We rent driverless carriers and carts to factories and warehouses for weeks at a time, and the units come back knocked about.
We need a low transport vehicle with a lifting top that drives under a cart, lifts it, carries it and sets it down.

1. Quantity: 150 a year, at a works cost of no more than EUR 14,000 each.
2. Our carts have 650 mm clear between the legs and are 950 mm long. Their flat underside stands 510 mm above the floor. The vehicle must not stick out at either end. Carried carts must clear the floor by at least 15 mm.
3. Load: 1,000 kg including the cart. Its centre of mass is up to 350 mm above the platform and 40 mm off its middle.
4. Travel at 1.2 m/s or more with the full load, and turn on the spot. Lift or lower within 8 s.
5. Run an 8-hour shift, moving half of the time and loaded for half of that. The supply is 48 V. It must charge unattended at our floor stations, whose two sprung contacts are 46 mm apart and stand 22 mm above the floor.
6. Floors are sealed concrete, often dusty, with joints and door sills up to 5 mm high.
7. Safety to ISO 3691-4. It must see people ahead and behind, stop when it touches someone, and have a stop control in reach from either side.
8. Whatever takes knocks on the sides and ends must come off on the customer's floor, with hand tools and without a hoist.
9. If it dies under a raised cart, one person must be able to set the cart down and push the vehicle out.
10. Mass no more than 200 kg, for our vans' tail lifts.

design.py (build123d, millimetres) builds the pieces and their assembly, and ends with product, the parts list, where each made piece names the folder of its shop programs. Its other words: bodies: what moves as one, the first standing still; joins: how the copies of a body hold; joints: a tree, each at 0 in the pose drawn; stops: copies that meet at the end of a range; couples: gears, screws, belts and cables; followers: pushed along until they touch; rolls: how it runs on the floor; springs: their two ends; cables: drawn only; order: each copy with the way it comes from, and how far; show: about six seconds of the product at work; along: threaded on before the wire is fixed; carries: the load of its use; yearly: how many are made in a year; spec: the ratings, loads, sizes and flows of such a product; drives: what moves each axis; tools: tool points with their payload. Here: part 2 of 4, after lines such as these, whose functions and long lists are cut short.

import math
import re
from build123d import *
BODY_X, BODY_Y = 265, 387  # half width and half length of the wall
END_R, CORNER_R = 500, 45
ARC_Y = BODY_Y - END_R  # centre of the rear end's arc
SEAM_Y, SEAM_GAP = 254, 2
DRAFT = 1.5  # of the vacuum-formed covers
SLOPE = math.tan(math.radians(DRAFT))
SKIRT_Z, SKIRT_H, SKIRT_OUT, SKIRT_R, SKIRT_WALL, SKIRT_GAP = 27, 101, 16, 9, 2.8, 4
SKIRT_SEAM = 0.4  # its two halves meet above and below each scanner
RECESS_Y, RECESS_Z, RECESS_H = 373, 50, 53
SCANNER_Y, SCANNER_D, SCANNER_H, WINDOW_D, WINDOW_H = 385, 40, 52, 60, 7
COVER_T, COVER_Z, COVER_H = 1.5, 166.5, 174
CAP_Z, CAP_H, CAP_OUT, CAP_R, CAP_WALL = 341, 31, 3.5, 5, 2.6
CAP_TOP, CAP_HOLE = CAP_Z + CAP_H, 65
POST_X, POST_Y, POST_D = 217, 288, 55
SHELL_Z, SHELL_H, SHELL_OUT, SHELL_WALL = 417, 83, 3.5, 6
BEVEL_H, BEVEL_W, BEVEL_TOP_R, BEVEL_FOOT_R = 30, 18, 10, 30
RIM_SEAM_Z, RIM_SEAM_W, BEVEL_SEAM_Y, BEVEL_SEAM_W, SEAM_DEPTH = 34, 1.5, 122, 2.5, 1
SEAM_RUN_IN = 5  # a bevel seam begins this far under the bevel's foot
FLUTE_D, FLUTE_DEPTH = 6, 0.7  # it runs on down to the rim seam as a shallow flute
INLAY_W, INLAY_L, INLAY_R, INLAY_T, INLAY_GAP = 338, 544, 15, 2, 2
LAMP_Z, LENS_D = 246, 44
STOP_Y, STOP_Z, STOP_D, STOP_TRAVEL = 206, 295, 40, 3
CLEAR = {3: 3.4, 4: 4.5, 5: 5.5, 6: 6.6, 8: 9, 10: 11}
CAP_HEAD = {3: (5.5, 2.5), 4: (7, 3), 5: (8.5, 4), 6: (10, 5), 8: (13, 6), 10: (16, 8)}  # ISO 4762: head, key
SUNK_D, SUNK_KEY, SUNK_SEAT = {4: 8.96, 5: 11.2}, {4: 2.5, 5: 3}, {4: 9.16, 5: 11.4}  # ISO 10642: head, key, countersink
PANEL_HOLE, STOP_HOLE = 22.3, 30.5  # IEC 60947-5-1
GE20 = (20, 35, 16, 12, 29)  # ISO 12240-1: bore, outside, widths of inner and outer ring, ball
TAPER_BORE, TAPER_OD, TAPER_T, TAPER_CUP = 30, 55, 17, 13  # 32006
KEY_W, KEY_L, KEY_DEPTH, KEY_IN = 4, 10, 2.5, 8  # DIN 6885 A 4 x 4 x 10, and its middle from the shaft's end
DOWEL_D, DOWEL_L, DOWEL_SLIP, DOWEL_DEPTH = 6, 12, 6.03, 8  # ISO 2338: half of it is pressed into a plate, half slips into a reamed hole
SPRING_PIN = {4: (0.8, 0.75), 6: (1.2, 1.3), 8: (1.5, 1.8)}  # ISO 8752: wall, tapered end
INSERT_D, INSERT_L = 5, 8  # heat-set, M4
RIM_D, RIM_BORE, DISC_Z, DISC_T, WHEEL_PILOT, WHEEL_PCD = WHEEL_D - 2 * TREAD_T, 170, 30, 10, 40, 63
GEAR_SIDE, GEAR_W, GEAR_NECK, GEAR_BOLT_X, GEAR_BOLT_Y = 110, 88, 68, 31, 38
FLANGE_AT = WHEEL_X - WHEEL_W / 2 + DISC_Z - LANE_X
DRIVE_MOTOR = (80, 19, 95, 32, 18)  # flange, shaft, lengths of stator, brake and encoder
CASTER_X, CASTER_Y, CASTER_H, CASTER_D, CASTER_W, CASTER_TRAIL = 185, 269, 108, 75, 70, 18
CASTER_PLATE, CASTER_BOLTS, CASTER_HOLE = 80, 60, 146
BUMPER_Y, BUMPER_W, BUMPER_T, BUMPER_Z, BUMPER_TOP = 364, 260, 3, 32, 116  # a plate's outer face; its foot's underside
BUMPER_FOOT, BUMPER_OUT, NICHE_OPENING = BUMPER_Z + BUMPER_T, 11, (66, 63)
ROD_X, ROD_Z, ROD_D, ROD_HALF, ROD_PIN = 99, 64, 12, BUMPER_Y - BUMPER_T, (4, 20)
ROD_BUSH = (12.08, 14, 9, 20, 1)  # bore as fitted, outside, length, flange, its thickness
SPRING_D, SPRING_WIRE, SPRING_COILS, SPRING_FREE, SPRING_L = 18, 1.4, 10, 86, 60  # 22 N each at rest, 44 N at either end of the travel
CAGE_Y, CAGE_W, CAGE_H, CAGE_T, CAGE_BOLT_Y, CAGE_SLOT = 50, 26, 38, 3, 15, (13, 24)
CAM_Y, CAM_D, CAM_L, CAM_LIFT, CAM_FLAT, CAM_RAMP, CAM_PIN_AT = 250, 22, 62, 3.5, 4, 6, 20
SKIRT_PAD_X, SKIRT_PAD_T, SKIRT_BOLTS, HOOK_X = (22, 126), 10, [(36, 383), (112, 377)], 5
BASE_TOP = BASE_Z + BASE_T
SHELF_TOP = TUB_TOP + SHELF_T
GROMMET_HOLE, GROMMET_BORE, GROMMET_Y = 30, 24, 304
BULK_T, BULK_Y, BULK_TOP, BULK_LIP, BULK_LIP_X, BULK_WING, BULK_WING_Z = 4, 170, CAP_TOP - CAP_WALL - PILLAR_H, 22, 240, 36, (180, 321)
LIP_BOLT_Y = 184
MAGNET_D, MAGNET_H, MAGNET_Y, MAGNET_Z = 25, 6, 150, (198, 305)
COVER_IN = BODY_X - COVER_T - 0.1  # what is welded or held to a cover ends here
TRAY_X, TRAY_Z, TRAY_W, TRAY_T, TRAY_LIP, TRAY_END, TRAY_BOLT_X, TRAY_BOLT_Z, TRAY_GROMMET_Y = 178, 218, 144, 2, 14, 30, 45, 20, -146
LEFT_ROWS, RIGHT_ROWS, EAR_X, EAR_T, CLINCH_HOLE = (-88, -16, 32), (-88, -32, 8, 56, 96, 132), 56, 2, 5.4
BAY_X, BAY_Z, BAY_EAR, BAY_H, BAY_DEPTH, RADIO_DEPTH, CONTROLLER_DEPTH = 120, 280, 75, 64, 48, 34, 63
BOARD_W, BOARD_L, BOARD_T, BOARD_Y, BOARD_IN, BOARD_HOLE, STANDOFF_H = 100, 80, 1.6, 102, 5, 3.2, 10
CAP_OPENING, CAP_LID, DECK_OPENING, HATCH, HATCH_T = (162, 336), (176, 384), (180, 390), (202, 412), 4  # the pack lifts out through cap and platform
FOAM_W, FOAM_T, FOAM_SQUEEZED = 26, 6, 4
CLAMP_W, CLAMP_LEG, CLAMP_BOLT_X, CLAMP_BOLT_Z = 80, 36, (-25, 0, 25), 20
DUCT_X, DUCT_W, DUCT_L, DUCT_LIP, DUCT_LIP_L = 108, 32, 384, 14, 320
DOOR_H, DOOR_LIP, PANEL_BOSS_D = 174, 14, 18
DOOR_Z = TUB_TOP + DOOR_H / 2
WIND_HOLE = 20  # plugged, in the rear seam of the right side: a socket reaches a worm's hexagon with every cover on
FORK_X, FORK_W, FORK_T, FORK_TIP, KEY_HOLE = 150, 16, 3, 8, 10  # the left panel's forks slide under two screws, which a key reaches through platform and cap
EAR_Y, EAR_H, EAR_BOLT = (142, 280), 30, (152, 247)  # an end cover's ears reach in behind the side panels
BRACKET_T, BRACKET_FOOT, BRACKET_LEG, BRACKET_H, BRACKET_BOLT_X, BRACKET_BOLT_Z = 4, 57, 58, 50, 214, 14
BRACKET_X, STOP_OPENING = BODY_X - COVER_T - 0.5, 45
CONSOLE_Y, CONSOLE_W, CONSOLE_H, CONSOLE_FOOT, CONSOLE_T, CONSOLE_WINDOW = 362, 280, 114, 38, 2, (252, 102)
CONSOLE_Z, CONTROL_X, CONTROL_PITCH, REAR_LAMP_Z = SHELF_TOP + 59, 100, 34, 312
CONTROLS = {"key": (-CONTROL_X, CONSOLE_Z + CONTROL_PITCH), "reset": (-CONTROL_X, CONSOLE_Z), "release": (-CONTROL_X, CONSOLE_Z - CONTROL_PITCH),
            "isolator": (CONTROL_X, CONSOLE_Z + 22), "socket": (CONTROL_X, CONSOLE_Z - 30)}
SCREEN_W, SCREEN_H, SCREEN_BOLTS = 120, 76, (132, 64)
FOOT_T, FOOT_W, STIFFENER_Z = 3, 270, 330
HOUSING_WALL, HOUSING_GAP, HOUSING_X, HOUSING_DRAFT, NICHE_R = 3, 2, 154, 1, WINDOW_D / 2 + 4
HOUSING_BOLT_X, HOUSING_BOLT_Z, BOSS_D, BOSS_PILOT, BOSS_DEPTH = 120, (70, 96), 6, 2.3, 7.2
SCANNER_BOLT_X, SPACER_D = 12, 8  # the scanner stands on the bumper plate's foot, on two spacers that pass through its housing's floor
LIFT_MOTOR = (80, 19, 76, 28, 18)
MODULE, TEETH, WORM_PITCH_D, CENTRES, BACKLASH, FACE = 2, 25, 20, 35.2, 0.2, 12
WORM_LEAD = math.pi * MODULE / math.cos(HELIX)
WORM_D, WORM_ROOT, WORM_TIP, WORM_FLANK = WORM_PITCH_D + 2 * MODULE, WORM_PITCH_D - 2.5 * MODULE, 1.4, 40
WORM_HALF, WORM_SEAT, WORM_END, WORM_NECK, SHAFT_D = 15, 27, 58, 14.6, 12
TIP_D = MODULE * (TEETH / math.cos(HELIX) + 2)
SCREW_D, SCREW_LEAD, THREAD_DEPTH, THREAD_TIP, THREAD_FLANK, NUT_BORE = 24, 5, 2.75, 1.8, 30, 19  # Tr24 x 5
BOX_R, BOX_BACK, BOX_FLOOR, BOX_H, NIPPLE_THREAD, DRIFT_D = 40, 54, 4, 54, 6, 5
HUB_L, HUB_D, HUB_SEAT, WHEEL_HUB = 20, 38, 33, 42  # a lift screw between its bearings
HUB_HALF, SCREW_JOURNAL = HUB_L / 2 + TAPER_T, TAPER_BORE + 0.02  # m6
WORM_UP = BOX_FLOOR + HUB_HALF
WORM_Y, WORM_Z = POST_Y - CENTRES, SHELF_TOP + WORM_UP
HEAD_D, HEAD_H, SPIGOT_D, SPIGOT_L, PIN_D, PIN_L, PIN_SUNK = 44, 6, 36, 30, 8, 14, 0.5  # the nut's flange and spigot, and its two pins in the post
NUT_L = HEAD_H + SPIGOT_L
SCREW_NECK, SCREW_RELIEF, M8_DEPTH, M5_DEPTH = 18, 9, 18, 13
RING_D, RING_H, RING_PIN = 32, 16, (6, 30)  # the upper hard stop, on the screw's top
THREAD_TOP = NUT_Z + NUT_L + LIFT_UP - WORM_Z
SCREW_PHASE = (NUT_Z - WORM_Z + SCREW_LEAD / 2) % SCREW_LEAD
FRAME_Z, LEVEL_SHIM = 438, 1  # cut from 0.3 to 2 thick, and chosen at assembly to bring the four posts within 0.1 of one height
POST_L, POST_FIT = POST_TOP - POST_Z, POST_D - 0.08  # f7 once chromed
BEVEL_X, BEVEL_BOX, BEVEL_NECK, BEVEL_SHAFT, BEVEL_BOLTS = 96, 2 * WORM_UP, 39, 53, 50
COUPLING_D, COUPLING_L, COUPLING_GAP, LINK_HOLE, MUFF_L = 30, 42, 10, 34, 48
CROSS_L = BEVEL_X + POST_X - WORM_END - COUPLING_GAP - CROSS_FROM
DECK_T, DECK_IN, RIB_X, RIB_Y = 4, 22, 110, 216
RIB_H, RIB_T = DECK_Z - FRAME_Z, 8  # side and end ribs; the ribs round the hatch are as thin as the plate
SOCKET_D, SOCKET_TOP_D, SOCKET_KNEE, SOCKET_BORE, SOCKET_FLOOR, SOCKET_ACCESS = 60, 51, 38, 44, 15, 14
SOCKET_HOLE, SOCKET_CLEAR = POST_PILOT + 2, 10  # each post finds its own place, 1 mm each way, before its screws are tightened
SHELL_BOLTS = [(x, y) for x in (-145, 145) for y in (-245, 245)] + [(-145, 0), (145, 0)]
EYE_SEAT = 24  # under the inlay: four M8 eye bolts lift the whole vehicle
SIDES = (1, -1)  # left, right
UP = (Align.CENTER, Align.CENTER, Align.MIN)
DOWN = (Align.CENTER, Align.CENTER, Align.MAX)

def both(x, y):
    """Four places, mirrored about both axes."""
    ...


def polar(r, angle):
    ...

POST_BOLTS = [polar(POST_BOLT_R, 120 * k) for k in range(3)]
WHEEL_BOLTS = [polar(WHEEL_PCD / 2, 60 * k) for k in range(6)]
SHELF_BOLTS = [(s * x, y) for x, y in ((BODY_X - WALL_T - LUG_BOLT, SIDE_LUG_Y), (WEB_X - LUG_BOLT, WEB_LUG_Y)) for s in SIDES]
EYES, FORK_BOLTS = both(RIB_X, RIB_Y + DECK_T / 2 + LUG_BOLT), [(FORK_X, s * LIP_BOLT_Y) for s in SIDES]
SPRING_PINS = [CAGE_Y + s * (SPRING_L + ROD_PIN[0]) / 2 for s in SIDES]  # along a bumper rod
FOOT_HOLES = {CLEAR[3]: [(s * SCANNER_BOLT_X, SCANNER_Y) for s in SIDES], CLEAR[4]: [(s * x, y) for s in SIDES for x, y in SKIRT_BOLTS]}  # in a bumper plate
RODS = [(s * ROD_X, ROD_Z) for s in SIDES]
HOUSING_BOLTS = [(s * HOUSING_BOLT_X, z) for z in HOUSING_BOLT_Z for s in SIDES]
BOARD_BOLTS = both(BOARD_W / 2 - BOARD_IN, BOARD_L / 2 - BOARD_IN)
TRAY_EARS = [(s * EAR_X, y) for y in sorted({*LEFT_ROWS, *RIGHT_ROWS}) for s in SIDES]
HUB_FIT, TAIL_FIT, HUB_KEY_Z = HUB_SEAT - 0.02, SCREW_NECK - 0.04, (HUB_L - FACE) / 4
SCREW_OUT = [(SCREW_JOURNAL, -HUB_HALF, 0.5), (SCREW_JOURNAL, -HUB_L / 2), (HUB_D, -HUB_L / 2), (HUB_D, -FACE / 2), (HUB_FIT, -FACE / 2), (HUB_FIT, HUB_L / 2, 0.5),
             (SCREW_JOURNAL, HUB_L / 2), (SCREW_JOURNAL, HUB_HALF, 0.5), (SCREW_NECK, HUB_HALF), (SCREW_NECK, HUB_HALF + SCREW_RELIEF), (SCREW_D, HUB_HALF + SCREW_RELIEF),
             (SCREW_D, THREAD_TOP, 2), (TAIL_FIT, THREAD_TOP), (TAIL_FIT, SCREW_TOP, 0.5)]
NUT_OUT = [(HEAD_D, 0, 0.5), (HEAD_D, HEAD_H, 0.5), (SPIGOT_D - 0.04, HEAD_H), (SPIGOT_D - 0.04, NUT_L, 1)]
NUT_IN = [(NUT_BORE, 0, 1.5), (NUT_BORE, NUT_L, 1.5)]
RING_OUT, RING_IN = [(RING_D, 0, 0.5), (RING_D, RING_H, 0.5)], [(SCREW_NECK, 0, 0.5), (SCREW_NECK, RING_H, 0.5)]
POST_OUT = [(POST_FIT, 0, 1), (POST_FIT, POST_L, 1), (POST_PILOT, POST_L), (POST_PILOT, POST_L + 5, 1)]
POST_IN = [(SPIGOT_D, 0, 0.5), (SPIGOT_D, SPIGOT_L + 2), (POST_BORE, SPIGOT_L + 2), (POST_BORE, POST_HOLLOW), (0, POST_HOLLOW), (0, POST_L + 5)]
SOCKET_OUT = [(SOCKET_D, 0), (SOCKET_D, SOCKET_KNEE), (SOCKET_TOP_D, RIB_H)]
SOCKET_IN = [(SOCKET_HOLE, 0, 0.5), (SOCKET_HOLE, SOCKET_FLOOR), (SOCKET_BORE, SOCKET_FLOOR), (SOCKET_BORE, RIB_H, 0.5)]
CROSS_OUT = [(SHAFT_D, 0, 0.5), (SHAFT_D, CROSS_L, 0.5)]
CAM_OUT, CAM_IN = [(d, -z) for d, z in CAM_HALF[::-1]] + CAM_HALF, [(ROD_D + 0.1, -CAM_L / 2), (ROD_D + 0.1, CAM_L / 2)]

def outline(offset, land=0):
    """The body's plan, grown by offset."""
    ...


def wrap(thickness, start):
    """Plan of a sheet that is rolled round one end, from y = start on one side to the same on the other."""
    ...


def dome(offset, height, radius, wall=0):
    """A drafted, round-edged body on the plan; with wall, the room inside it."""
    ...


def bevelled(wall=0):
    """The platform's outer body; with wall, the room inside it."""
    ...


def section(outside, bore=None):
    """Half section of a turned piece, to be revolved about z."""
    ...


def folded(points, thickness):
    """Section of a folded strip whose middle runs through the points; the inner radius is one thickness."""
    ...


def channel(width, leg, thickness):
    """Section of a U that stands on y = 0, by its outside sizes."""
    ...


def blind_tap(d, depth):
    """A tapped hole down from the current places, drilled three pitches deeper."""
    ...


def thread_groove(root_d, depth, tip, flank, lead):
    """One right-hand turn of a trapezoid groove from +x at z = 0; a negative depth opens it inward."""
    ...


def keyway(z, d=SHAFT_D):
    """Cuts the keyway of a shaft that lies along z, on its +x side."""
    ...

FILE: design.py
def make_lift_nut():
    """Pinned into a post's foot; it rises on the turning screw."""
    groove = thread_groove(NUT_BORE + 2 * THREAD_DEPTH, -THREAD_DEPTH, THREAD_TIP, THREAD_FLANK, SCREW_LEAD)
    with BuildPart() as nut:
        revolve(section(NUT_OUT, NUT_IN), Axis.Z)
        with Locations((0, 0, HEAD_H + SPIGOT_L / 2)):
            Cylinder(PIN_D / 2, POST_D, rotation=(0, 90, 0), mode=Mode.SUBTRACT)
        for k in range(-1, math.ceil(NUT_L / SCREW_LEAD)):
            add(Pos(0, 0, k * SCREW_LEAD) * groove, mode=Mode.SUBTRACT, clean=False)
    return nut.part


def make_lift_screw():
    """Stands in the jack's two bearings, with the worm wheel keyed on at z = 0."""
    groove = thread_groove(SCREW_D - 2 * THREAD_DEPTH, THREAD_DEPTH, THREAD_TIP, THREAD_FLANK, SCREW_LEAD)
    with BuildPart() as screw:
        revolve(section(SCREW_OUT), Axis.Z)
        keyway(HUB_KEY_Z, HUB_SEAT)
        with Locations((0, 0, THREAD_TOP + RING_H / 2)):
            Cylinder(RING_PIN[0] / 2, RING_D, rotation=(0, 90, 0), mode=Mode.SUBTRACT)
        for k in range(math.ceil(HUB_HALF / SCREW_LEAD), math.ceil(THREAD_TOP / SCREW_LEAD)):
            add(Pos(0, 0, SCREW_PHASE + k * SCREW_LEAD) * groove, mode=Mode.SUBTRACT, clean=False)
    return screw.part


def make_stop_ring():
    with BuildPart() as ring:
        revolve(section(RING_OUT, RING_IN), Axis.Z)
        with Locations((0, 0, RING_H / 2)):
            Cylinder(RING_PIN[0] / 2, 2 * RING_D, rotation=(0, 90, 0), mode=Mode.SUBTRACT)
    return ring.part


def make_post_shim():
    with BuildPart() as shim:
        with BuildSketch():
            Circle(POST_D / 2 - 1)
            Circle(SOCKET_HOLE / 2, mode=Mode.SUBTRACT)
            with Locations(*POST_BOLTS):
                Circle(CLEAR[8] / 2, mode=Mode.SUBTRACT)
        extrude(amount=LEVEL_SHIM)
    return shim.part


def make_post():
    with BuildPart() as post:
        revolve(section(POST_OUT, POST_IN), Axis.Z)
        with Locations((0, 0, SPIGOT_L / 2)):
            Cylinder(PIN_D / 2, 2 * POST_D, rotation=(0, 90, 0), mode=Mode.SUBTRACT)
        with Locations(*[(x, y, POST_L) for x, y in POST_BOLTS]):
            blind_tap(8, M8_DEPTH)
    return post.part


def make_cross_shaft():
    with BuildPart() as shaft:
        revolve(section(CROSS_OUT), Axis.Z)
        keyway(KEY_IN)
        keyway(CROSS_L - KEY_IN)
    return shaft.part


# ================================================================ platform
def make_deck_plate():
    plan = outline(-DECK_IN)
    with BuildPart() as plate:
        with BuildSketch():
            add(plan)
            RectangleRounded(*DECK_OPENING, 6, mode=Mode.SUBTRACT)
            for d, places in ((4, SHELL_BOLTS), (CLEAR[8], EYES), (KEY_HOLE, FORK_BOLTS), (SOCKET_ACCESS, [spot(at, *bolt) for at in SPINDLES for bolt in POST_BOLTS])):
                with Locations(*places):
                    Circle(d / 2, mode=Mode.SUBTRACT)
        extrude(amount=DECK_T)
    return plate.part


def make_hatch():
    """Lies on the deck plate, in an opening of the shell under the inlay."""
    with BuildPart() as hatch:
        with BuildSketch():
            RectangleRounded(HATCH[0] - 2, HATCH[1] - 2, 9)
            with GridLocations(0, DECK_OPENING[1] - 60, 1, 2):  # for a finger
                Circle(20 / 2, mode=Mode.SUBTRACT)
        extrude(amount=HATCH_T)
    return hatch.part


def rib(length, thickness):
    with BuildPart() as bar:
        with BuildSketch():
            Rectangle(length, RIB_H, align=(Align.CENTER, Align.MIN))
        extrude(amount=thickness)
    return bar.part


def make_side_rib():
    return rib(2 * POST_Y - SOCKET_D, RIB_T)


def make_end_rib():
    return rib(2 * POST_X - SOCKET_D, RIB_T)


def make_middle_rib():
    return rib(2 * POST_X - RIB_T, DECK_T)


def make_hatch_rib():
    return rib(2 * RIB_Y - DECK_T, DECK_T)


def make_socket():
    with BuildPart() as socket:
        revolve(section(SOCKET_OUT, SOCKET_IN), Axis.Z)
        with Locations(*POST_BOLTS):
            Hole(SOCKET_CLEAR / 2)
    return socket.part


RIM_SEAM_AT = SHELL_OUT - RIM_SEAM_Z * SLOPE - SEAM_DEPTH  # floor of the seam round the rim, as an offset of the plan
BEVEL_SEAM_X = BODY_X + SHELL_OUT - (SHELL_H - BEVEL_H) * SLOPE - 1.5 * SEAM_DEPTH  # floor of a bevel seam at the bevel's foot
FLUTE_X, FLUTE_Z = BODY_X + SHELL_OUT - RIM_SEAM_Z * SLOPE - FLUTE_DEPTH + FLUTE_D / 2, RIM_SEAM_Z + RIM_SEAM_W / 2


def make_platform_shell():
    outer, room, floor = bevelled(), bevelled(SHELL_WALL), outline(RIM_SEAM_AT)
    with BuildPart() as shell:
        add(outer)
        add(room, mode=Mode.SUBTRACT)
        split(bisect_by=Plane.XY)
        with BuildSketch(Plane.XY.offset(SHELL_H)):
            RectangleRounded(INLAY_W, INLAY_L, INLAY_R)
        extrude(amount=-INLAY_T, mode=Mode.SUBTRACT)
        with BuildSketch(Plane.XY.offset(RIM_SEAM_Z)):
            Rectangle(3 * BODY_X, 3 * BODY_Y)
            add(floor, mode=Mode.SUBTRACT)
        extrude(amount=RIM_SEAM_W, mode=Mode.SUBTRACT)
        for s in SIDES:
            with BuildSketch(Plane.XY.offset(SHELL_H - BEVEL_H - SEAM_RUN_IN)):
                with Locations(*[(s * (BEVEL_SEAM_X + SEAM_RUN_IN * BEVEL_W / BEVEL_H + 10), k * BEVEL_SEAM_Y) for k in SIDES]):
                    SlotOverall(20, BEVEL_SEAM_W)
            extrude(amount=1.25 * math.hypot(BEVEL_W, BEVEL_H), dir=(-s * BEVEL_W, 0, BEVEL_H), mode=Mode.SUBTRACT)
        with Locations(*[(x, y, FLUTE_Z) for x, y in both(FLUTE_X, BEVEL_SEAM_Y)]):
            Cylinder(FLUTE_D / 2, SHELL_H, align=UP, mode=Mode.SUBTRACT)
        with BuildSketch(Plane.XY.offset(SHELL_H)):  # under the inlay
            RectangleRounded(*HATCH, 10)
            for d, places in ((EYE_SEAT, EYES), (KEY_HOLE, FORK_BOLTS)):
                with Locations(*places):
                    Circle(d / 2)
        extrude(amount=-SHELL_WALL - 1, mode=Mode.SUBTRACT)
        with Locations(*[(x, y, SHELL_H - INLAY_T) for x, y in SHELL_BOLTS]):
            CounterSinkHole(CLEAR[4] / 2, SUNK_SEAT[4] / 2, SHELL_WALL, 90)
    return shell.part


def make_inlay():
    with BuildPart() as mat:
        with BuildSketch():
            RectangleRounded(INLAY_W - 2 * INLAY_GAP, INLAY_L - 2 * INLAY_GAP, INLAY_R - INLAY_GAP)
        extrude(amount=INLAY_T)
    return mat.part


# ================================================================ covers
def make_cap():
    outer, room = dome(CAP_OUT, CAP_H, CAP_R), dome(CAP_OUT, CAP_H, CAP_R, CAP_WALL)
    with BuildPart() as cap:
        add(outer)
        add(room, mode=Mode.SUBTRACT)
        split(bisect_by=Plane.XY)
        with Locations(*[(x, y, CAP_H) for x, y in both(POST_X, POST_Y)]):
            Hole(CAP_HOLE / 2, CAP_WALL + 1)
        with BuildSketch(Plane.XY.offset(CAP_H)):  # far in under the platform
            RectangleRounded(*CAP_OPENING, 10)
            for d, places in ((KEY_HOLE, FORK_BOLTS), (CLEAR[4], [(0, s * LIP_BOLT_Y) for s in SIDES])):
                with Locations(*places):
                    Circle(d / 2)
        extrude(amount=-CAP_WALL - 1, mode=Mode.SUBTRACT)
    return cap.part


def make_cap_lid():
    """Over the battery."""
    with BuildPart() as lid:
        with BuildSketch():
            RectangleRounded(*CAP_LID, 10)
            with GridLocations(0, 2 * LIP_BOLT_Y, 1, 2):
                Circle(CLEAR[4] / 2, mode=Mode.SUBTRACT)
        extrude(amount=TRAY_T)
    return lid.part


def make_skirt():
    """The left half; each comes off sideways."""
    outer, room = dome(SKIRT_OUT, SKIRT_H, SKIRT_R), dome(SKIRT_OUT, SKIRT_H, SKIRT_R, SKIRT_WALL)
    with BuildPart() as skirt:
        add(outer)
        add(room, mode=Mode.SUBTRACT)
        split(bisect_by=Plane.XY)
        extrude(outline(SKIRT_GAP), SKIRT_H, mode=Mode.SUBTRACT)
        with Locations(*[end * Pos(0, -RECESS_Y, RECESS_Z - SKIRT_Z) for end in ENDS]):
            Box(2 * BODY_X, 50, RECESS_H, align=(Align.CENTER, Align.MAX, Align.MIN), mode=Mode.SUBTRACT)
        split(bisect_by=Plane.YZ.offset(SKIRT_SEAM / 2))
    return skirt.part


def glue_radius(z):
    """Of the skirt's end arc inside, at that height, less a glue line."""
    return END_R + SKIRT_OUT - SKIRT_WALL - (z - SKIRT_Z) * SLOPE - 0.1


def make_skirt_pad():
    """Glued into the skirt under a recess, and screwed to the bumper plate's foot."""
    with BuildPart() as pad:
        with BuildSketch():
            with Locations((0, ARC_Y)):
                Circle(glue_radius(BUMPER_FOOT + SKIRT_PAD_T))
            with Locations((SKIRT_PAD_X[0], BUMPER_Y + BUMPER_T + 1)):
                Rectangle(SKIRT_PAD_X[1] - SKIRT_PAD_X[0], END_R, align=Align.MIN, mode=Mode.INTERSECT)
            with Locations(*SKIRT_BOLTS):
                Circle(INSERT_D / 2, mode=Mode.SUBTRACT)
        extrude(amount=SKIRT_PAD_T)
    return pad.part


def make_skirt_hook():
    """Drawn in the vehicle's y and z. Glued into the skirt above a recess, it slides onto the bumper plate's top edge."""
    low, high, back = BUMPER_TOP - 8, SKIRT_Z + SKIRT_H - SKIRT_WALL - 0.1, ROD_HALF - 6
    near, far = [ARC_Y + math.sqrt(glue_radius(z) ** 2 - (HOOK_X + SKIRT_PAD_T) ** 2) for z in (high, low)]
    with BuildPart() as hook:
        with BuildSketch() as flat:
            Polygon((back, low), (far, low), (near, high), (BODY_Y, high), (back, high - 3), align=None)
            fillet(flat.vertices().sort_by(Axis.X)[-2], SKIRT_R - SKIRT_WALL)
            with Locations((BUMPER_Y - BUMPER_T / 2, BUMPER_TOP + 0.3)):
                Rectangle(BUMPER_T + 0.6, SKIRT_H, align=(Align.CENTER, Align.MAX), mode=Mode.SUBTRACT)
        extrude(amount=SKIRT_PAD_T)
    return hook.part


def bumper_foot():
    """Plan of a bumper plate's foot, from the plate's back outward."""
    with BuildSketch() as flat:
        with Locations((0, ARC_Y)):
            Circle(END_R + BUMPER_OUT)
        with Locations((0, ROD_HALF)):
            Rectangle(BUMPER_W, END_R, align=(Align.CENTER, Align.MIN), mode=Mode.INTERSECT)
        for d, places in FOOT_HOLES.items():
            with Locations(*places):
                Circle(d / 2, mode=Mode.SUBTRACT)
    return flat.sketch


def bumper_cuts():
    """In the vehicle's x and z."""
    with BuildSketch() as cuts:
        with Locations((0, RECESS_Z + RECESS_H / 2)):
            RectangleRounded(*NICHE_OPENING, 2)
        for d, places in ((CLEAR[3], HOUSING_BOLTS), (CLEAR[5], RODS)):
            with Locations(*places):
                Circle(d / 2)
    return cuts.sketch


def make_bumper_plate():
    t = BUMPER_T
    angle = Plane.YZ * folded([(BUMPER_Y - t / 2, BUMPER_TOP), (BUMPER_Y - t / 2, BUMPER_Z + t / 2), (BODY_Y + SKIRT_OUT, BUMPER_Z + t / 2)], t)
    foot, cuts = bumper_foot(), Plane.XZ * bumper_cuts()
    with BuildPart() as plate:
        extrude(angle, BUMPER_W / 2, both=True)
        extrude(foot, BUMPER_TOP, dir=(0, 0, 1), mode=Mode.INTERSECT)
        extrude(cuts, BODY_Y, dir=(0, 1, 0), mode=Mode.SUBTRACT)
    return plate.part


def make_bumper_rod():
    """Along the vehicle's y, of bright bar h9 with its ends deburred."""
    with BuildPart() as rod:
        Cylinder(ROD_D / 2, 2 * ROD_HALF, rotation=(90, 0, 0))
        with Locations(*[(0, y) for y in SPRING_PINS], Location((0, CAM_Y + CAM_PIN_AT, 0), (0, 90, 0))):
            Hole(ROD_PIN[0] / 2)
        with Locations(*[Location((0, s * ROD_HALF, 0), (-90 * s, 0, 0)) for s in SIDES]):
            blind_tap(5, M5_DEPTH)
    return rod.part


def make_bumper_cam():
    """The switch's roller rests in its waist, and is forced in whichever way the rod moves."""
    with BuildPart() as cam:
        revolve(section(CAM_OUT, CAM_IN), Axis.Z)
        with Locations(Location((0, 0, CAM_PIN_AT), (0, 90, 0))):
            Hole(ROD_PIN[0] / 2)
    return cam.part


def make_spring_cage():
    """The spring bears on both its forked legs; the rod's two pins pass through the forks and take it along."""
    t = CAGE_T
    with BuildPart() as cage:
        extrude(Plane.YZ * channel(SPRING_L + 2 * t, CAGE_H, t), CAGE_W / 2, both=True)
        with BuildSketch(Plane.XZ):
            with Locations((0, ROD_Z - BASE_TOP - CAGE_SLOT[1] / 2)):
                RectangleRounded(CAGE_SLOT[0], CAGE_H, t, align=(Align.CENTER, Align.MIN))
        extrude(amount=SPRING_L, both=True, mode=Mode.SUBTRACT)
        with Locations(*[(0, s * CAGE_BOLT_Y, t) for s in SIDES]):
            Hole(CLEAR[5] / 2, t)
    return cage.part


def make_bumper_spring():
    with BuildPart() as spring:
        Cylinder(SPRING_D / 2, SPRING_L, align=UP)
        Cylinder(SPRING_D / 2 - SPRING_WIRE, SPRING_L, align=UP, mode=Mode.SUBTRACT)
    return spring.part


def recess(wall=0):
    """The room round the front scanner, above the base plate; with wall, its housing's outside. Floor and roof are drafted."""
    back, depth, slope = NICHE_R - SCANNER_Y + wall, 70, math.tan(math.radians(HOUSING_DRAFT))
    low, high, half = RECESS_Z - BASE_TOP - wall, RECESS_Z - BASE_TOP + RECESS_H + wall, HOUSING_X if wall else BODY_X
    with BuildPart() as room:
        with BuildSketch():
            Polygon((-half, wall - RECESS_Y), (-half - 3, back - depth), (half + 3, back - depth), (half, wall - RECESS_Y), align=None)
            with Locations((0, -SCANNER_Y)):
                Circle(NICHE_R + wall)
        extrude(amount=2 * RECESS_H)
        with BuildSketch(Plane.YZ):
            Polygon((back + 1, low), (back + 1, high), (back - depth, high + depth * slope), (back - depth, low - depth * slope), align=None)
        extrude(amount=2 * BODY_X, both=True, mode=Mode.INTERSECT)
        if not wall:
            floor, *_, roof = room.faces().sort_by(Axis.Z)
            fillet(floor.edges() + roof.edges(), 1)
    return room.part


def inside_skirt():
    """How far a scanner housing may reach."""
    plan = outline(SKIRT_OUT - SKIRT_WALL - (BASE_TOP - SKIRT_Z) * SLOPE - HOUSING_GAP)
    with BuildPart() as room:
        extrude(plan, SKIRT_H, dir=(0, 0, 1), taper=DRAFT)
    return room.part


def housing_moulding():
    """Floor, back and roof of the recess."""
    outer, room, limit = recess(HOUSING_WALL), recess(), inside_skirt()
    with BuildPart() as housing:
        add(outer)
        add(limit, mode=Mode.INTERSECT)
        add(room, mode=Mode.SUBTRACT)
        with BuildSketch(Plane.XZ.offset(SCANNER_Y - NICHE_R - HOUSING_WALL)):  # for the scanner's two leads and their plugs
            with Locations((0, RECESS_Z - BASE_TOP + 10)):
                SlotOverall(28, 14)
        extrude(amount=10, taper=HOUSING_DRAFT, mode=Mode.SUBTRACT)
        with Locations(*[Location((x, -BUMPER_Y, z - BASE_TOP), (90, 0, 0)) for x, z in HOUSING_BOLTS]):  # screw bosses behind the back
            Cone(BOSS_D / 2, BOSS_D / 2 + 0.1, RECESS_Y - HOUSING_WALL - BUMPER_Y, align=UP)
            Cylinder(BOSS_PILOT / 2, BOSS_DEPTH, align=UP, mode=Mode.SUBTRACT)
    return housing.part

def make_scanner_housing():
    moulding = housing_moulding()
    with BuildPart() as housing:
        add(moulding)
        with Locations(*[(s * SCANNER_BOLT_X, -SCANNER_Y) for s in SIDES]):
            Cylinder((SPACER_D + 2) / 2, RECESS_H / 2, align=UP, mode=Mode.SUBTRACT)
    return housing.part


def end_cover(lamp_z):
    with BuildPart() as cover:
        extrude(wrap(COVER_T, SEAM_Y + SEAM_GAP / 2), COVER_H)
        with Locations((0, BODY_Y, lamp_z - COVER_Z)):
            Cylinder(PANEL_HOLE / 2, 10, rotation=(90, 0, 0), mode=Mode.SUBTRACT)
    return cover.part


def make_front_cover():
    return end_cover(LAMP_Z)


def make_rear_cover():
    """With a window for the console and its part of the winding hole."""
    blank, spread = end_cover(REAR_LAMP_Z), CONSOLE_WINDOW[0] / 2 / math.sqrt(END_R ** 2 - (CONSOLE_WINDOW[0] / 2) ** 2)
    with BuildPart() as cover:
        add(blank)
        with BuildSketch(Plane.XY.offset(CONSOLE_Z - COVER_Z)):
            Polygon((0, ARC_Y), ((END_R + 10) * spread, BODY_Y + 10), (-(END_R + 10) * spread, BODY_Y + 10), align=None)
        extrude(amount=CONSOLE_WINDOW[1] / 2, both=True, mode=Mode.SUBTRACT)
        with Locations((-BODY_X, WORM_Y, WORM_Z - COVER_Z)):
            Cylinder(WIND_HOLE / 2, 10, rotation=(0, 90, 0), mode=Mode.SUBTRACT)
    return cover.part


def make_cover_foot():
    """An end cover stands on one; a second stiffens it higher up. At the rear they close the gap to the console."""
    with BuildPart() as foot:
        with BuildSketch():
            with Locations((0, ARC_Y)):
                Circle(END_R - COVER_T - 0.1)
            with Locations((0, CONSOLE_Y + 1)):
                Rectangle(FOOT_W, END_R, align=(Align.CENTER, Align.MIN), mode=Mode.INTERSECT)
        extrude(amount=FOOT_T)
    return foot.part


def make_cover_ear():
    """Along x from its screw, which is sunk in the face at z = 0."""
    with BuildPart() as ear:
        with BuildSketch() as flat:
            with Locations((EAR_Y[0] - EAR_BOLT[0], 0)):
                Rectangle(EAR_Y[1] - EAR_Y[0], EAR_H, align=(Align.MIN, Align.CENTER))
            fillet(flat.vertices().group_by(Axis.X)[0], 6)
        extrude(amount=MAGNET_H)
        with Locations(Location((0, 0, 0), (180, 0, 0))):
            CounterSinkHole(CLEAR[5] / 2, SUNK_SEAT[5] / 2, MAGNET_H, 90)
    return ear.part


def panel_cuts(service):
    """The stop button's opening and, in the service panel, the holes for its screws and for winding; seen from inside about the panel's middle."""
    with BuildSketch() as cuts:
        with Locations((STOP_Y, STOP_Z - DOOR_Z)):
            Circle(STOP_OPENING / 2)
        if service:
            with Locations((WORM_Y, WORM_Z - DOOR_Z)):
                Circle(WIND_HOLE / 2)
            with Locations(*[(s * MAGNET_Y, z - DOOR_Z) for s in SIDES for z in MAGNET_Z]):
                Circle(CLEAR[4] / 2)
    return cuts.sketch


def flank_panel(service):
    """Its outer face lies on z = 0 and its top lip is turned up."""
    t, top = COVER_T, (DOOR_H - COVER_T) / 2
    with BuildPart() as door:
        extrude(Plane.YZ * folded([(COVER_Z - DOOR_Z, t / 2), (top, t / 2), (top, DOOR_LIP)], t), SEAM_Y - SEAM_GAP / 2, both=True)
        extrude(panel_cuts(service), t, dir=(0, 0, 1), mode=Mode.SUBTRACT)
    return door.part


def make_side_panel():
    return flank_panel(service=False)


def make_service_panel():
    """On the right, before the fuses; it is screwed on from outside."""
    return flank_panel(service=True)


def make_panel_boss():
    """Welded behind each screw hole of the service panel; it stands on a bulkhead's wing."""
    with BuildPart() as boss:
        Cylinder(PANEL_BOSS_D / 2, MAGNET_H, align=UP)
        Hole(CLEAR[4] / 2)
    return boss.part


def make_panel_fork():
    """Along x from its screw to the panel."""
    with BuildPart() as fork:
        with BuildSketch():
            mouth = [(-FORK_TIP, FORK_W / 2), (-FORK_TIP, CLEAR[4] / 2 + 2), (-FORK_TIP / 2, CLEAR[4] / 2), (0, CLEAR[4] / 2)]
            Polygon((COVER_IN - FORK_X, FORK_W / 2), *mouth, *[(x, -y) for x, y in mouth[::-1]], (COVER_IN - FORK_X, -FORK_W / 2), align=None)
            Circle(CLEAR[4] / 2, mode=Mode.SUBTRACT)
        extrude(amount=FORK_T)
    return fork.part


# ================================================================ carriers of the electrics
TRAY_FLAT_X, TRAY_FLAT_Y = TRAY_W / 2 - 3 * TRAY_T, BULK_Y - 3 * TRAY_T  # where the corner reliefs begin


def make_tray():
    with BuildPart() as tray:
        extrude(Plane.XZ * channel(TRAY_W, TRAY_LIP, TRAY_T), TRAY_FLAT_Y, both=True)
        extrude(Plane.YZ * channel(2 * BULK_Y, TRAY_END, TRAY_T), TRAY_FLAT_X, both=True)
        with Locations(*TRAY_EARS):
            Hole(CLINCH_HOLE / 2)
        with Locations((0, TRAY_GROMMET_Y)):
            Hole(GROMMET_HOLE / 2)
        with Locations(*[(x, BOARD_Y + y) for x, y in BOARD_BOLTS]):
            Hole(CLEAR[3] / 2)
        with Locations(*[(s * TRAY_BOLT_X, 0, TRAY_BOLT_Z) for s in SIDES]):
            Cylinder(CLEAR[4] / 2, 3 * BULK_Y, rotation=(90, 0, 0), mode=Mode.SUBTRACT)
    return tray.part


def make_battery_clamp():
    t = TRAY_T
    with BuildPart() as clamp:
        extrude(Plane.YZ * folded([(-CLAMP_LEG, t / 2), (-t / 2, t / 2), (-t / 2, CLAMP_LEG)], t), CLAMP_W / 2, both=True)
        with Locations(*[(x, 0, CLAMP_BOLT_Z) for x in CLAMP_BOLT_X]):
            Cylinder(CLEAR[4] / 2, 3 * t, rotation=(90, 0, 0), mode=Mode.SUBTRACT)
    return clamp.part


def make_button_bracket():
    """The button's leg lies on z = 0, its foot against x = 0."""
    t = BRACKET_T
    with BuildPart() as bracket:
        extrude(Plane.XZ * folded([(BRACKET_LEG, t / 2), (t / 2, t / 2), (t / 2, BRACKET_FOOT)], t), BRACKET_H / 2, both=True)
        with Locations((STOP_Y - BULK_Y - BULK_T, 0)):
            Hole(STOP_HOLE / 2)
        with Locations(*[(0, s * BRACKET_BOLT_Z, BRACKET_X - BRACKET_BOLT_X) for s in SIDES]):
            Cylinder(CLEAR[4] / 2, 3 * t, rotation=(0, 90, 0), mode=Mode.SUBTRACT)
    return bracket.part


def console_cuts():
    """In the vehicle's x, and upward from the shelf."""
    with BuildSketch() as cuts:
        with Locations((0, CONSOLE_Z - SHELF_TOP)):
            RectangleRounded(SCREEN_W + 1, SCREEN_H + 1, 2)
            with GridLocations(*SCREEN_BOLTS, 2, 2):
                Circle(CLEAR[3] / 2)
        with Locations(*[(x, z - SHELF_TOP) for x, z in CONTROLS.values()]):
            Circle(PANEL_HOLE / 2)
    return cuts.sketch


def make_console():
    """Its face lies on z = 0, its foot against y = 0."""
    t = CONSOLE_T
    with BuildPart() as console:
        extrude(Plane.YZ * folded([(CONSOLE_H, t / 2), (t / 2, t / 2), (t / 2, CONSOLE_FOOT)], t), CONSOLE_W / 2, both=True)
        extrude(console_cuts(), t, dir=(0, 0, 1), mode=Mode.SUBTRACT)
        with Locations(*[(x, 0, CONSOLE_Y - y) for x, y in SHELF_BOLTS[2:]]):
            Cylinder(CLEAR[8] / 2, 3 * t, rotation=(90, 0, 0), mode=Mode.SUBTRACT)
    return console.part


def duct_cuts():
    with BuildSketch() as cuts:
        with GridLocations(0, 2 * LIP_BOLT_Y, 1, 2):
            Circle(CLEAR[4] / 2)
        with GridLocations(18, 70, 2, 5):  # for cable ties
            SlotOverall(10, 4, rotation=90)
    return cuts.sketch


def make_harness_tray():
    """Its top lies on z = 0."""
    with BuildPart() as tray:
        extrude(Plane.XZ * Rot(0, 0, 180) * channel(DUCT_W + 6 * TRAY_T, DUCT_LIP, TRAY_T), DUCT_LIP_L / 2, both=True)
        Box(DUCT_W, DUCT_L, TRAY_T, align=DOWN)
        extrude(duct_cuts(), TRAY_T, dir=(0, 0, -1), mode=Mode.SUBTRACT)
    return tray.part


def make_io_board():
    with BuildPart() as board:
        with BuildSketch():
            Rectangle(BOARD_W, BOARD_L)
            with Locations(*BOARD_BOLTS):
                Circle(BOARD_HOLE / 2, mode=Mode.SUBTRACT)
        extrude(amount=BOARD_T)
    return board.part


# ================================================================ bought: fasteners and bearings
def make_cap_screw(d, length):
    head, key = CAP_HEAD[d]
    with BuildPart() as screw:
        Cylinder(head / 2, d, align=UP)
        Cylinder(d / 2, length, align=DOWN)
        with BuildSketch(Plane.XY.offset(d)):
            RegularPolygon(key / 2, 6, major_radius=False)
        extrude(amount=-0.55 * d, mode=Mode.SUBTRACT)
    return screw.part


def make_sunk_screw(d, length):
    with BuildPart() as screw:
        revolve(section([(d, -length), (d, (d - SUNK_D[d]) / 2), (SUNK_D[d], 0)]), Axis.Z)
        with BuildSketch():
            RegularPolygon(SUNK_KEY[d] / 2, 6, major_radius=False)
        extrude(amount=-0.44 * d, mode=Mode.SUBTRACT)
    return screw.part


def make_button_screw():
    """ISO 7380 M4 x 12."""
    with BuildPart() as screw:
        with BuildSketch(Plane.XZ):
            with BuildLine():
                Polyline((1.55, 2.2), (0, 2.2), (0, -12), (2, -12), (2, 0), (3.8, 0), (3.8, 0.3))
                ThreePointArc((3.8, 0.3), (2.8, 1.45), (1.55, 2.2))
            make_face()
        revolve(axis=Axis.Z)
        with BuildSketch(Plane.XY.offset(2.2)):
            RegularPolygon(2.5 / 2, 6, major_radius=False)
        extrude(amount=-1.3, mode=Mode.SUBTRACT)
    return screw.part


def make_small_nut():
    """ISO 4032 M3."""
    with BuildPart() as nut:
        with BuildSketch():
            RegularPolygon(5.5 / 2, 6, major_radius=False)
            Circle(3 / 2, mode=Mode.SUBTRACT)
        extrude(amount=2.4)
    return nut.part


def make_insert():
    with BuildPart() as insert:
        Cylinder(INSERT_D / 2, INSERT_L, align=DOWN)
        Hole(4 / 2)
    return insert.part


def make_tapping_screw(d, length, head, height):
    with BuildPart() as screw:
        revolve(section([(0.2 * d, -length), (d, 0.8 * d - length), (d, 0), (head, 0), (head, 0.58 * height), (0.65 * head, height)]), Axis.Z)
        with Locations(*[Location((0, 0, height), (0, 0, a)) for a in (0, 90)]):
            Box(0.55 * head, head / 8, 0.58 * height, align=DOWN, mode=Mode.SUBTRACT)
    return screw.part


def make_ring(bore, outside, width, edge=0.3):
    with BuildPart() as ring:
        Cylinder(outside / 2, width, align=UP)
        Cylinder(bore / 2, width, align=UP, mode=Mode.SUBTRACT)
        chamfer(ring.edges().filter_by(GeomType.CIRCLE), edge)
    return ring.part


def make_dowel(d, length):
    with BuildPart() as pin:
        revolve(section([(d, 0, d / 10), (d, length, d / 10)]), Axis.Z)
    return pin.part


def make_pivot_ball():
    with BuildPart() as ring:
        with Locations((0, 0, GE20[2] / 2)):
            Sphere(GE20[4] / 2)
        Cylinder(GE20[1] / 2, GE20[2], align=UP, mode=Mode.INTERSECT)
        Hole(GE20[0] / 2)
    return ring.part


def make_pivot_race():
    with BuildPart() as ring:
        with Locations((0, 0, GE20[2] / 2)):
            Cylinder(GE20[1] / 2, GE20[3])
            chamfer(ring.edges().filter_by(GeomType.CIRCLE), 0.3)
            Sphere(GE20[4] / 2 + 0.03, mode=Mode.SUBTRACT)
    return ring.part


def make_inner_ring(size):
    return make_ring(size[0], size[3], size[2])


def make_outer_ring(size):
    return make_ring(size[3] + 0.6, size[1], size[2])


def make_taper_cup():
    with BuildPart() as cup:
        revolve(section([(TAPER_OD, 0, 0.5), (TAPER_OD, TAPER_CUP)], [(44.1, 0), (51.6, TAPER_CUP)]), Axis.Z)
    return cup.part


def make_taper_cone():
    """Inner ring with its rollers and cage."""
    with BuildPart() as cone:
        revolve(section([(36, 0), (36, 1), (44.6, 1), (51.5, TAPER_CUP), (49, 15), (42, 15), (42, TAPER_T)], [(TAPER_BORE, 0), (TAPER_BORE, TAPER_T, 0.5)]), Axis.Z)
    return cone.part


def tooth_gap(z):
    """Section at height z of the gap that the worm, on the +x side, sweeps out behind the wheel's tooth on +x."""
    pitch_r, reach = TEETH * WORM_LEAD / 2 / math.pi, WORM_D / 2 + MODULE / 4
    root = CENTRES - math.sqrt(reach ** 2 - z ** 2) + 0.01

    def flank(r, side):
        turns = []
        for k in range(-160, 161):
            x, y = polar(r, k / 4)
            worm_r = math.hypot(CENTRES - x, z)
            if worm_r <= reach:
                groove = WORM_LEAD * math.atan2(z, CENTRES - x) / 2 / math.pi + side * ((WORM_TIP - BACKLASH) / 2 + (worm_r - WORM_ROOT / 2) * math.tan(math.radians(WORM_FLANK / 2)))
                turns.append(k / 4 - math.degrees((y - groove) / pitch_r))
        return min(turns) if side > 0 else max(turns) + 360 / TEETH

    radii = [root + 0.05 + (TIP_D / 2 + 0.3 - root) * (k / 6) ** 1.5 for k in range(7)]
    near, far = [[polar(r, flank(r, side)) for r in radii] for side in SIDES]
    with BuildSketch(Plane.XY.offset(z)) as gap:
        with BuildLine():
            Spline(*near)
            Line(near[-1], far[-1])
            Spline(*far[::-1])
            Line(far[0], near[0])
        make_face()
    return gap.sketch


def make_worm_wheel():
    """Throated: its teeth wrap round the worm and bear along a line."""
    sections = [tooth_gap((FACE / 2 + 0.2) * k / 3) for k in range(-3, 4)]
    with BuildPart() as gap:
        loft(sections)
    with BuildPart() as wheel:
        revolve(section([(TIP_D, -FACE / 2), (TIP_D, FACE / 2), (WHEEL_HUB, FACE / 2), (WHEEL_HUB, HUB_L / 2)], [(HUB_SEAT, -FACE / 2, 0.5), (HUB_SEAT, HUB_L / 2)]), Axis.Z)
        Box(HUB_SEAT / 2 + 1.8, KEY_W + 0.02, 2 * HUB_L, align=(Align.MIN, Align.CENTER, Align.CENTER), mode=Mode.SUBTRACT)
        with PolarLocations(0, TEETH):
            add(gap.part, mode=Mode.SUBTRACT)
    return wheel.part


def make_grease_nipple():
    """DIN 71412 C: its head points along +x."""
    head = Plane(origin=(0, 0, 8), x_dir=(0, 0, -1), z_dir=(1, 0, 0)).location * section([(6, 0), (6, 4.5), (4.9, 5.9), (4.9, 7.3), (6.5, 8.3), (6.5, 9.4), (3.2, 12)])
    with BuildPart() as nipple:
        Cylinder(NIPPLE_THREAD / 2, 5.5, align=DOWN)
        with BuildSketch():
            RegularPolygon(9 / 2, 6, major_radius=False, rotation=30)
        extrude(amount=12.5)
        revolve(head, Axis((0, 0, 8), (1, 0, 0)))
        Cylinder(2.5 / 2, 16, mode=Mode.SUBTRACT)
    return nipple.part


def make_snap_bush(d, head, depth, bore):
    """Its head lies under z = 0."""
    with BuildPart() as bush:
        revolve(section([(head, -1.5), (head, 0), (d, 0), (d, depth, 0.4)], [(bore, -1.5), (bore, depth)]), Axis.Z)
    return bush.part


def make_wind_plug():
    """A closed grommet: its face lies above z = 0, and it is hollow round the worm's hexagon."""
    t, rim = COVER_T, WIND_HOLE + 4
    with BuildPart() as plug:
        revolve(section([(rim, -2 * t, 1), (rim, -t), (WIND_HOLE, -t), (WIND_HOLE, 0), (rim, 0), (rim, t, 1)], [(WIND_HOLE - 4, -2 * t), (WIND_HOLE - 4, 0), (0, 0), (0, t)]), Axis.Z)
    return plug.part


def make_rod_bush():
    """Its flange lies above z = 0."""
    bore, outside, length, flange, t = ROD_BUSH
    with BuildPart() as bush:
        revolve(section([(outside, t - length, 0.4), (outside, 0), (flange, 0), (flange, t)], [(bore, t - length), (bore, t, 0.4)]), Axis.Z)
    return bush.part


INTERNAL_CIRCLIP_T = 1.2  # ring thickness
INTERNAL_CIRCLIP_LUG = 4.8  # height of the lugs, across the ring
INTERNAL_CIRCLIP_B = 2.9  # ring's width opposite the gap
INTERNAL_CIRCLIP_HOLE = 2  # plier holes
INTERNAL_CIRCLIP_GROOVE = 29.4  # groove diameter
INTERNAL_CIRCLIP_GAP = 5.4  # gap between the lugs, fitted


def make_internal_circlip_ring():
    outer = INTERNAL_CIRCLIP_GROOVE / 2  # it presses on the groove's floor
    reach, across = outer - INTERNAL_CIRCLIP_LUG + INTERNAL_CIRCLIP_HOLE, INTERNAL_CIRCLIP_GAP / 2 + INTERNAL_CIRCLIP_HOLE  # a plier hole from the middle of the ring, and of the gap
    turn = math.asin(across / reach)
    with BuildPart() as ring:
        with BuildSketch() as flat:
            Circle(outer + INTERNAL_CIRCLIP_B)
            with Locations((0, -0.2 * INTERNAL_CIRCLIP_B)):
                Circle(outer - 0.8 * INTERNAL_CIRCLIP_B, mode=Mode.SUBTRACT)  # off centre: the ring thins towards its lugs
            with Locations(Location((0, 0, 0), (0, 0, math.degrees(turn)))):
                with Locations((-INTERNAL_CIRCLIP_GAP / 4, -outer)):
                    Rectangle(2 * INTERNAL_CIRCLIP_HOLE + INTERNAL_CIRCLIP_GAP / 2, 2 * INTERNAL_CIRCLIP_LUG)
            mirror(about=Plane.YZ)
            Circle(outer, mode=Mode.INTERSECT)
            Rectangle(INTERNAL_CIRCLIP_GAP, 2 * outer, align=(Align.CENTER, Align.MAX), mode=Mode.SUBTRACT)
            fillet(flat.vertices(), 0.2 * INTERNAL_CIRCLIP_B)
            with Locations(*[(side * across, -reach * math.cos(turn)) for side in (-1, 1)]):
                Circle(INTERNAL_CIRCLIP_HOLE / 2, mode=Mode.SUBTRACT)  # for the pliers
        extrude(amount=INTERNAL_CIRCLIP_T)
    return ring.part


def make_spring_pin(d, length):
    """About its middle, as fitted."""
    wall, taper = SPRING_PIN[d]
    with BuildPart() as pin:
        revolve(section([(d - wall, -length / 2), (d, taper - length / 2), (d, length / 2 - taper), (d - wall, length / 2)], [(d - 2 * wall, -length / 2), (d - 2 * wall, length / 2)]), Axis.Z)
        with Locations((d / 2, 0, 0)):
            Box(d, 0.12 * d, length, mode=Mode.SUBTRACT)
    return pin.part


PARALLEL_KEY_B = 4  # width
PARALLEL_KEY_H = 4  # height
PARALLEL_KEY_L = 10  # length over the round ends
PARALLEL_KEY_CHAMFER = 0.2  # chamfer of the long edges


def make_parallel_key_key():
    with BuildPart() as key:
        with BuildSketch():
            SlotOverall(PARALLEL_KEY_L, PARALLEL_KEY_B)
        extrude(amount=PARALLEL_KEY_H)
        chamfer(key.faces().sort_by(Axis.Z)[0].edges() + key.faces().sort_by(Axis.Z)[-1].edges(), PARALLEL_KEY_CHAMFER)
    return key.part


def make_wiper():
    with BuildPart() as ring:
        Torus(POST_D / 2 + 1, 1)
    return ring.part


def make_studded(d, height, stud, stud_length):
    """Rubber buffer or pot magnet on a threaded stud."""
    with BuildPart() as part:
        revolve(section([(stud, -stud_length), (stud, 0), (d, 0), (d, height, 0.5)]), Axis.Z)
    return part.part


def make_standoff(d, height):
    with BuildPart() as pillar:
        with BuildSketch():
            RegularPolygon(CAP_HEAD[d][0] / 2, 6, major_radius=False)
        extrude(amount=height)
        Cylinder(d / 2, d + 2, align=DOWN)
        with Locations((0, 0, height)):
            Hole(d / 2, 2 * d)
    return pillar.part


def make_clinch_nut():
    """Its shank stands up into the sheet."""
    with BuildPart() as nut:
        revolve(section([(7.9, -2, 0.3), (7.9, 0), (CLINCH_HOLE, 0), (CLINCH_HOLE, 1.4)], [(4, -2), (4, 1.4)]), Axis.Z)
    return nut.part


def make_foam_pad():
    """At its free thickness; the battery squeezes it by a third."""
    with BuildPart() as pad:
        Box(CLAMP_W, FOAM_W, FOAM_T, align=(Align.CENTER, Align.MIN, Align.MAX))
    return pad.part


def make_grommet(sheet):
    with BuildPart() as grommet:
        revolve(section([(GROMMET_HOLE + 4, -2), (GROMMET_HOLE + 4, 0), (GROMMET_HOLE, 0), (GROMMET_HOLE, sheet), (GROMMET_HOLE + 4, sheet), (GROMMET_HOLE + 4, sheet + 2)],
                        [(GROMMET_BORE, -2), (GROMMET_BORE, sheet + 2)]), Axis.Z)
    return grommet.part


# ================================================================ bought: drives
PLUG_OUT, PLUG_W, PLUG_L = 16, 16, 14


def motor_section(side):
    with BuildSketch() as frame:
        Rectangle(side, side)
        chamfer(frame.vertices(), side / 6)
    return frame.sketch


def plug_at(size, kind):
    """The foot of a motor's power or brake plug, or of its encoder's plug for the drive or for the speed monitor."""
    side, _, length, brake, _ = size
    end = sum(size[2:]) - PLUG_L / 2 - 1
    return Vector(side / 2, *{"power": (side / 5, length - PLUG_L), "brake": (0, length + brake / 2), "encoder": (-side / 5, end), "monitor": (side / 5, end)}[kind])


def make_stator(size):
    """From the motor's flange along +z."""
    side, shaft, length = size[:3]
    with BuildPart() as stator:
        Box(side, side, 9, align=UP)
        extrude(motor_section(side), length)
        revolve(section([(shaft + 0.2, 0), (shaft + 0.2, 12), (side * 0.55, 12), (side * 0.55, length - 8), (shaft + 0.2, length - 8), (shaft + 0.2, length)]), Axis.Z, mode=Mode.SUBTRACT)
        with Locations(plug_at(size, "power")):
            Box(PLUG_OUT, PLUG_W, PLUG_L, align=(Align.MIN, Align.CENTER, Align.CENTER))
    return stator.part


def make_rotor(size, reach):
    """Shaft with magnet drum and brake disc; it reaches into the gearbox."""
    side, shaft, length, brake, _ = size
    drum, disc = side * 0.55 - 1, side * 0.7
    with BuildPart() as rotor:
        revolve(section([(shaft, -reach, 1), (shaft, 13), (drum, 13), (drum, length - 9), (shaft, length - 9), (shaft, length + 2), (disc, length + 2), (disc, length + 6), (shaft, length + 6), (shaft, length + brake + 6)]), Axis.Z)
    return rotor.part


def make_brake(size):
    side, shaft, length, brake, _ = size
    with BuildPart() as body:
        extrude(Pos(0, 0, length) * motor_section(side), brake)
        revolve(section([(side * 0.7 + 2, length), (side * 0.7 + 2, length + 6.3), (shaft + 0.2, length + 6.3), (shaft + 0.2, length + brake)]), Axis.Z, mode=Mode.SUBTRACT)
        with Locations(plug_at(size, "brake")):
            Box(PLUG_OUT, PLUG_W, PLUG_L, align=(Align.MIN, Align.CENTER, Align.CENTER))
    return body.part


def make_encoder(size, *plugs):
    side, shaft, length, brake, cap = size
    with BuildPart() as body:
        extrude(Pos(0, 0, length + brake) * motor_section(side), cap)
        with Locations((0, 0, length + brake)):
            Cylinder(shaft / 2 + 0.5, 7, align=UP, mode=Mode.SUBTRACT)
        with Locations(*[plug_at(size, kind) for kind in plugs]):
            Box(PLUG_OUT, PLUG_W, PLUG_L, align=(Align.MIN, Align.CENTER, Align.CENTER))
    return body.part


OUTPUT_D, FLANGE_T = 50, 14


def make_drive_gearbox():
    """The output points along +z, the motor along +x."""
    with BuildPart() as case:
        Box(GEAR_SIDE, GEAR_SIDE, GEAR_W)
        chamfer(case.edges().filter_by(Axis.Z), 4)
        Box(GEAR_NECK, DRIVE_MOTOR[0], DRIVE_MOTOR[0], align=(Align.MIN, Align.CENTER, Align.CENTER))
        Cylinder(48, FLANGE_AT - FLANGE_T - 1, align=UP)
        with Locations((0, 0, -30)):
            Cylinder(OUTPUT_D / 2 + 0.1, 2 * FLANGE_AT, align=UP, mode=Mode.SUBTRACT)
        Cylinder(DRIVE_MOTOR[1] / 2 + 0.1, GEAR_NECK, rotation=(0, 90, 0), align=UP, mode=Mode.SUBTRACT)
        with Locations(*[(x, 0, z) for x, z in both(GEAR_BOLT_Y, GEAR_BOLT_X)]):
            Cylinder(CLEAR[10] / 2, GEAR_SIDE, rotation=(90, 0, 0), mode=Mode.SUBTRACT)
        with Locations(*[(0, y, z) for y, z in both(GEAR_SIDE / 2, GEAR_BOLT_X)]):  # dowel holes in both mounting faces
            Cylinder(DOWEL_SLIP / 2, 2 * DOWEL_DEPTH, rotation=(90, 0, 0), mode=Mode.SUBTRACT)
    return case.part


def make_drive_output():
    with BuildPart() as output:
        revolve(section([(OUTPUT_D, -29.8), (OUTPUT_D, FLANGE_AT - FLANGE_T), (84, FLANGE_AT - FLANGE_T), (84, FLANGE_AT), (WHEEL_PILOT - 0.03, FLANGE_AT), (WHEEL_PILOT - 0.03, FLANGE_AT + 8, 1)]), Axis.Z)
        with Locations(*[(x, y, FLANGE_AT) for x, y in WHEEL_BOLTS]):
            Hole(8 / 2, FLANGE_T)
    return output.part


BEVEL_CORE, MESH_GAP = 20, 0.3
KEY_SEAT = Pos(SHAFT_D / 2 - KEY_DEPTH, 0, 0) * Rot(0, 90, 0)  # a key in a shaft that lies along z


def make_bevel_box(motor):
    """The two worms' shafts lie along x, the link's points along -y; the motor, if it has one, stands on top."""
    with BuildPart() as case:
        Box(BEVEL_BOX, BEVEL_BOX, BEVEL_BOX)
        if motor:
            with Locations((0, 0, WORM_UP)):
                Box(LIFT_MOTOR[0], LIFT_MOTOR[0], BEVEL_NECK - WORM_UP, align=UP)
            Cylinder(LIFT_MOTOR[1] / 2 + 0.1, BEVEL_NECK, align=UP, mode=Mode.SUBTRACT)
        Cylinder(BEVEL_CORE / 2 + 0.1, BEVEL_BOX, rotation=(0, 90, 0), mode=Mode.SUBTRACT)
        Cylinder(SHAFT_D / 2 + 0.1, WORM_UP, rotation=(90, 0, 0), align=UP, mode=Mode.SUBTRACT)
        with Locations(*[(x, y, -WORM_UP) for x, y in both(BEVEL_BOLTS / 2, BEVEL_BOLTS / 2)]):
            Cylinder(6 / 2, 13, align=UP, mode=Mode.SUBTRACT)
    return case.part


def make_link_stub():
    """A gearbox's third shaft with its key, along z."""
    key, d = KEY_SEAT * make_parallel_key_key(), SHAFT_D - 0.01
    with BuildPart() as shaft:
        revolve(section([(d, BEVEL_CORE / 2 + MESH_GAP), (d, BEVEL_SHAFT, 0.5)]), Axis.Z)
        with Locations((0, 0, BEVEL_SHAFT - KEY_IN)):
            add(key)
    return shaft.part


def make_muff_half():
    """One half of a split sleeve coupling, on the +x side; its four clamp screws are not drawn."""
    with BuildPart() as half:
        revolve(section([(COUPLING_D, -MUFF_L / 2, 0.5), (COUPLING_D, MUFF_L / 2, 0.5)], [(SHAFT_D, -MUFF_L / 2), (SHAFT_D, MUFF_L / 2)]), Axis.Z)
        split(bisect_by=Plane.YZ.offset(0.4))
        Box(SHAFT_D / 2 + 1.8, KEY_W + 0.02, MUFF_L, align=(Align.MIN, Align.CENTER, Align.CENTER), mode=Mode.SUBTRACT)
    return half.part


def make_lift_output():
    """Both shaft ends with their keys, along z."""
    key, d = KEY_SEAT * make_parallel_key_key(), SHAFT_D - 0.01
    with BuildPart() as shaft:
        revolve(section([(d, -BEVEL_SHAFT, 0.5), (d, -WORM_UP), (BEVEL_CORE, -WORM_UP), (BEVEL_CORE, WORM_UP), (d, WORM_UP), (d, BEVEL_SHAFT, 0.5)]), Axis.Z)
        with Locations(*[(0, 0, s * (BEVEL_SHAFT - KEY_IN)) for s in SIDES]):
            add(key)
    return shaft.part


def make_coupling():
    """Two keyed hubs and the spider between the shaft ends."""
    hub = (COUPLING_L - COUPLING_GAP) / 2
    with BuildPart() as coupling:
        revolve(section([(COUPLING_D, 0, 0.5), (COUPLING_D, hub), (COUPLING_D - 2, hub), (COUPLING_D - 2, hub + COUPLING_GAP), (COUPLING_D, hub + COUPLING_GAP), (COUPLING_D, COUPLING_L, 0.5)]), Axis.Z)
        with Locations((0, 0, 0), (0, 0, hub + COUPLING_GAP)):
            Cylinder(SHAFT_D / 2 + 0.015, hub, align=UP, mode=Mode.SUBTRACT)
            Box(SHAFT_D / 2 + 1.8, KEY_W + 0.02, hub, align=(Align.MIN, Align.CENTER, Align.MIN), mode=Mode.SUBTRACT)
    return coupling.part


CASTER_TOP_T, CASTER_RACE, CASTER_AXLE = 8, 66, CASTER_D / 2 - CASTER_H


def make_caster_top():
    with BuildPart() as top:
        with BuildSketch():
            RectangleRounded(CASTER_PLATE, CASTER_PLATE, 8)
            with GridLocations(CASTER_BOLTS, CASTER_BOLTS, 2, 2):
                Circle(CLEAR[8] / 2, mode=Mode.SUBTRACT)
        extrude(amount=-CASTER_TOP_T)
        Cylinder(CASTER_RACE / 2, 18, align=DOWN)
        with Locations((0, 0, -6)):
            Hole(10.1, 12)
    return top.part


def make_caster_fork():
    with BuildPart() as fork:
        revolve(section([(CASTER_RACE, -27, 1), (CASTER_RACE, -18.05), (20, -18.05), (20, -7)]), Axis.Z)
        with BuildSketch(Plane.YZ):
            Polygon((-24, -26), (CASTER_TRAIL - 11, CASTER_AXLE - 6), (CASTER_TRAIL + 12, CASTER_AXLE), (28, -26), align=None)
            with Locations((CASTER_TRAIL, CASTER_AXLE)):
                Circle(13)
                Circle(6.05, mode=Mode.SUBTRACT)
        extrude(amount=7, both=True)
    return fork.part


def make_caster_wheels():
    side = CASTER_W / 2
    half = [(12, 7.3), (CASTER_D, 7.3, 2), (CASTER_D, side, 2), (52, side), (48, side - 3), (20, side - 3), (20, side)]
    with BuildPart() as wheels:
        revolve(section([(p[0], -p[1], *p[2:]) for p in half[::-1]] + half), Axis.Z)
    return wheels.part


# ================================================================ bought: electrics
SOCKET_UP, UNIT_L, BAY_L = 10, 2 * EAR_X - 12, 2 * BAY_EAR - 12
# Units on trays, shelf and base plate: width, height, sockets
WHEEL_DRIVE, SPEAKER, CONVERTER, CHOPPER = (80, 38, 6), (44, 30, 1), (56, 32, 6), (30, 30, 1)
POWER_BLOCK, CONTACTOR, PRECHARGE, FUSE, HOLD_UP = (28, 30, 8), (44, 46, 3), (24, 30, 3), (30, 30, 6), (36, 40, 2)
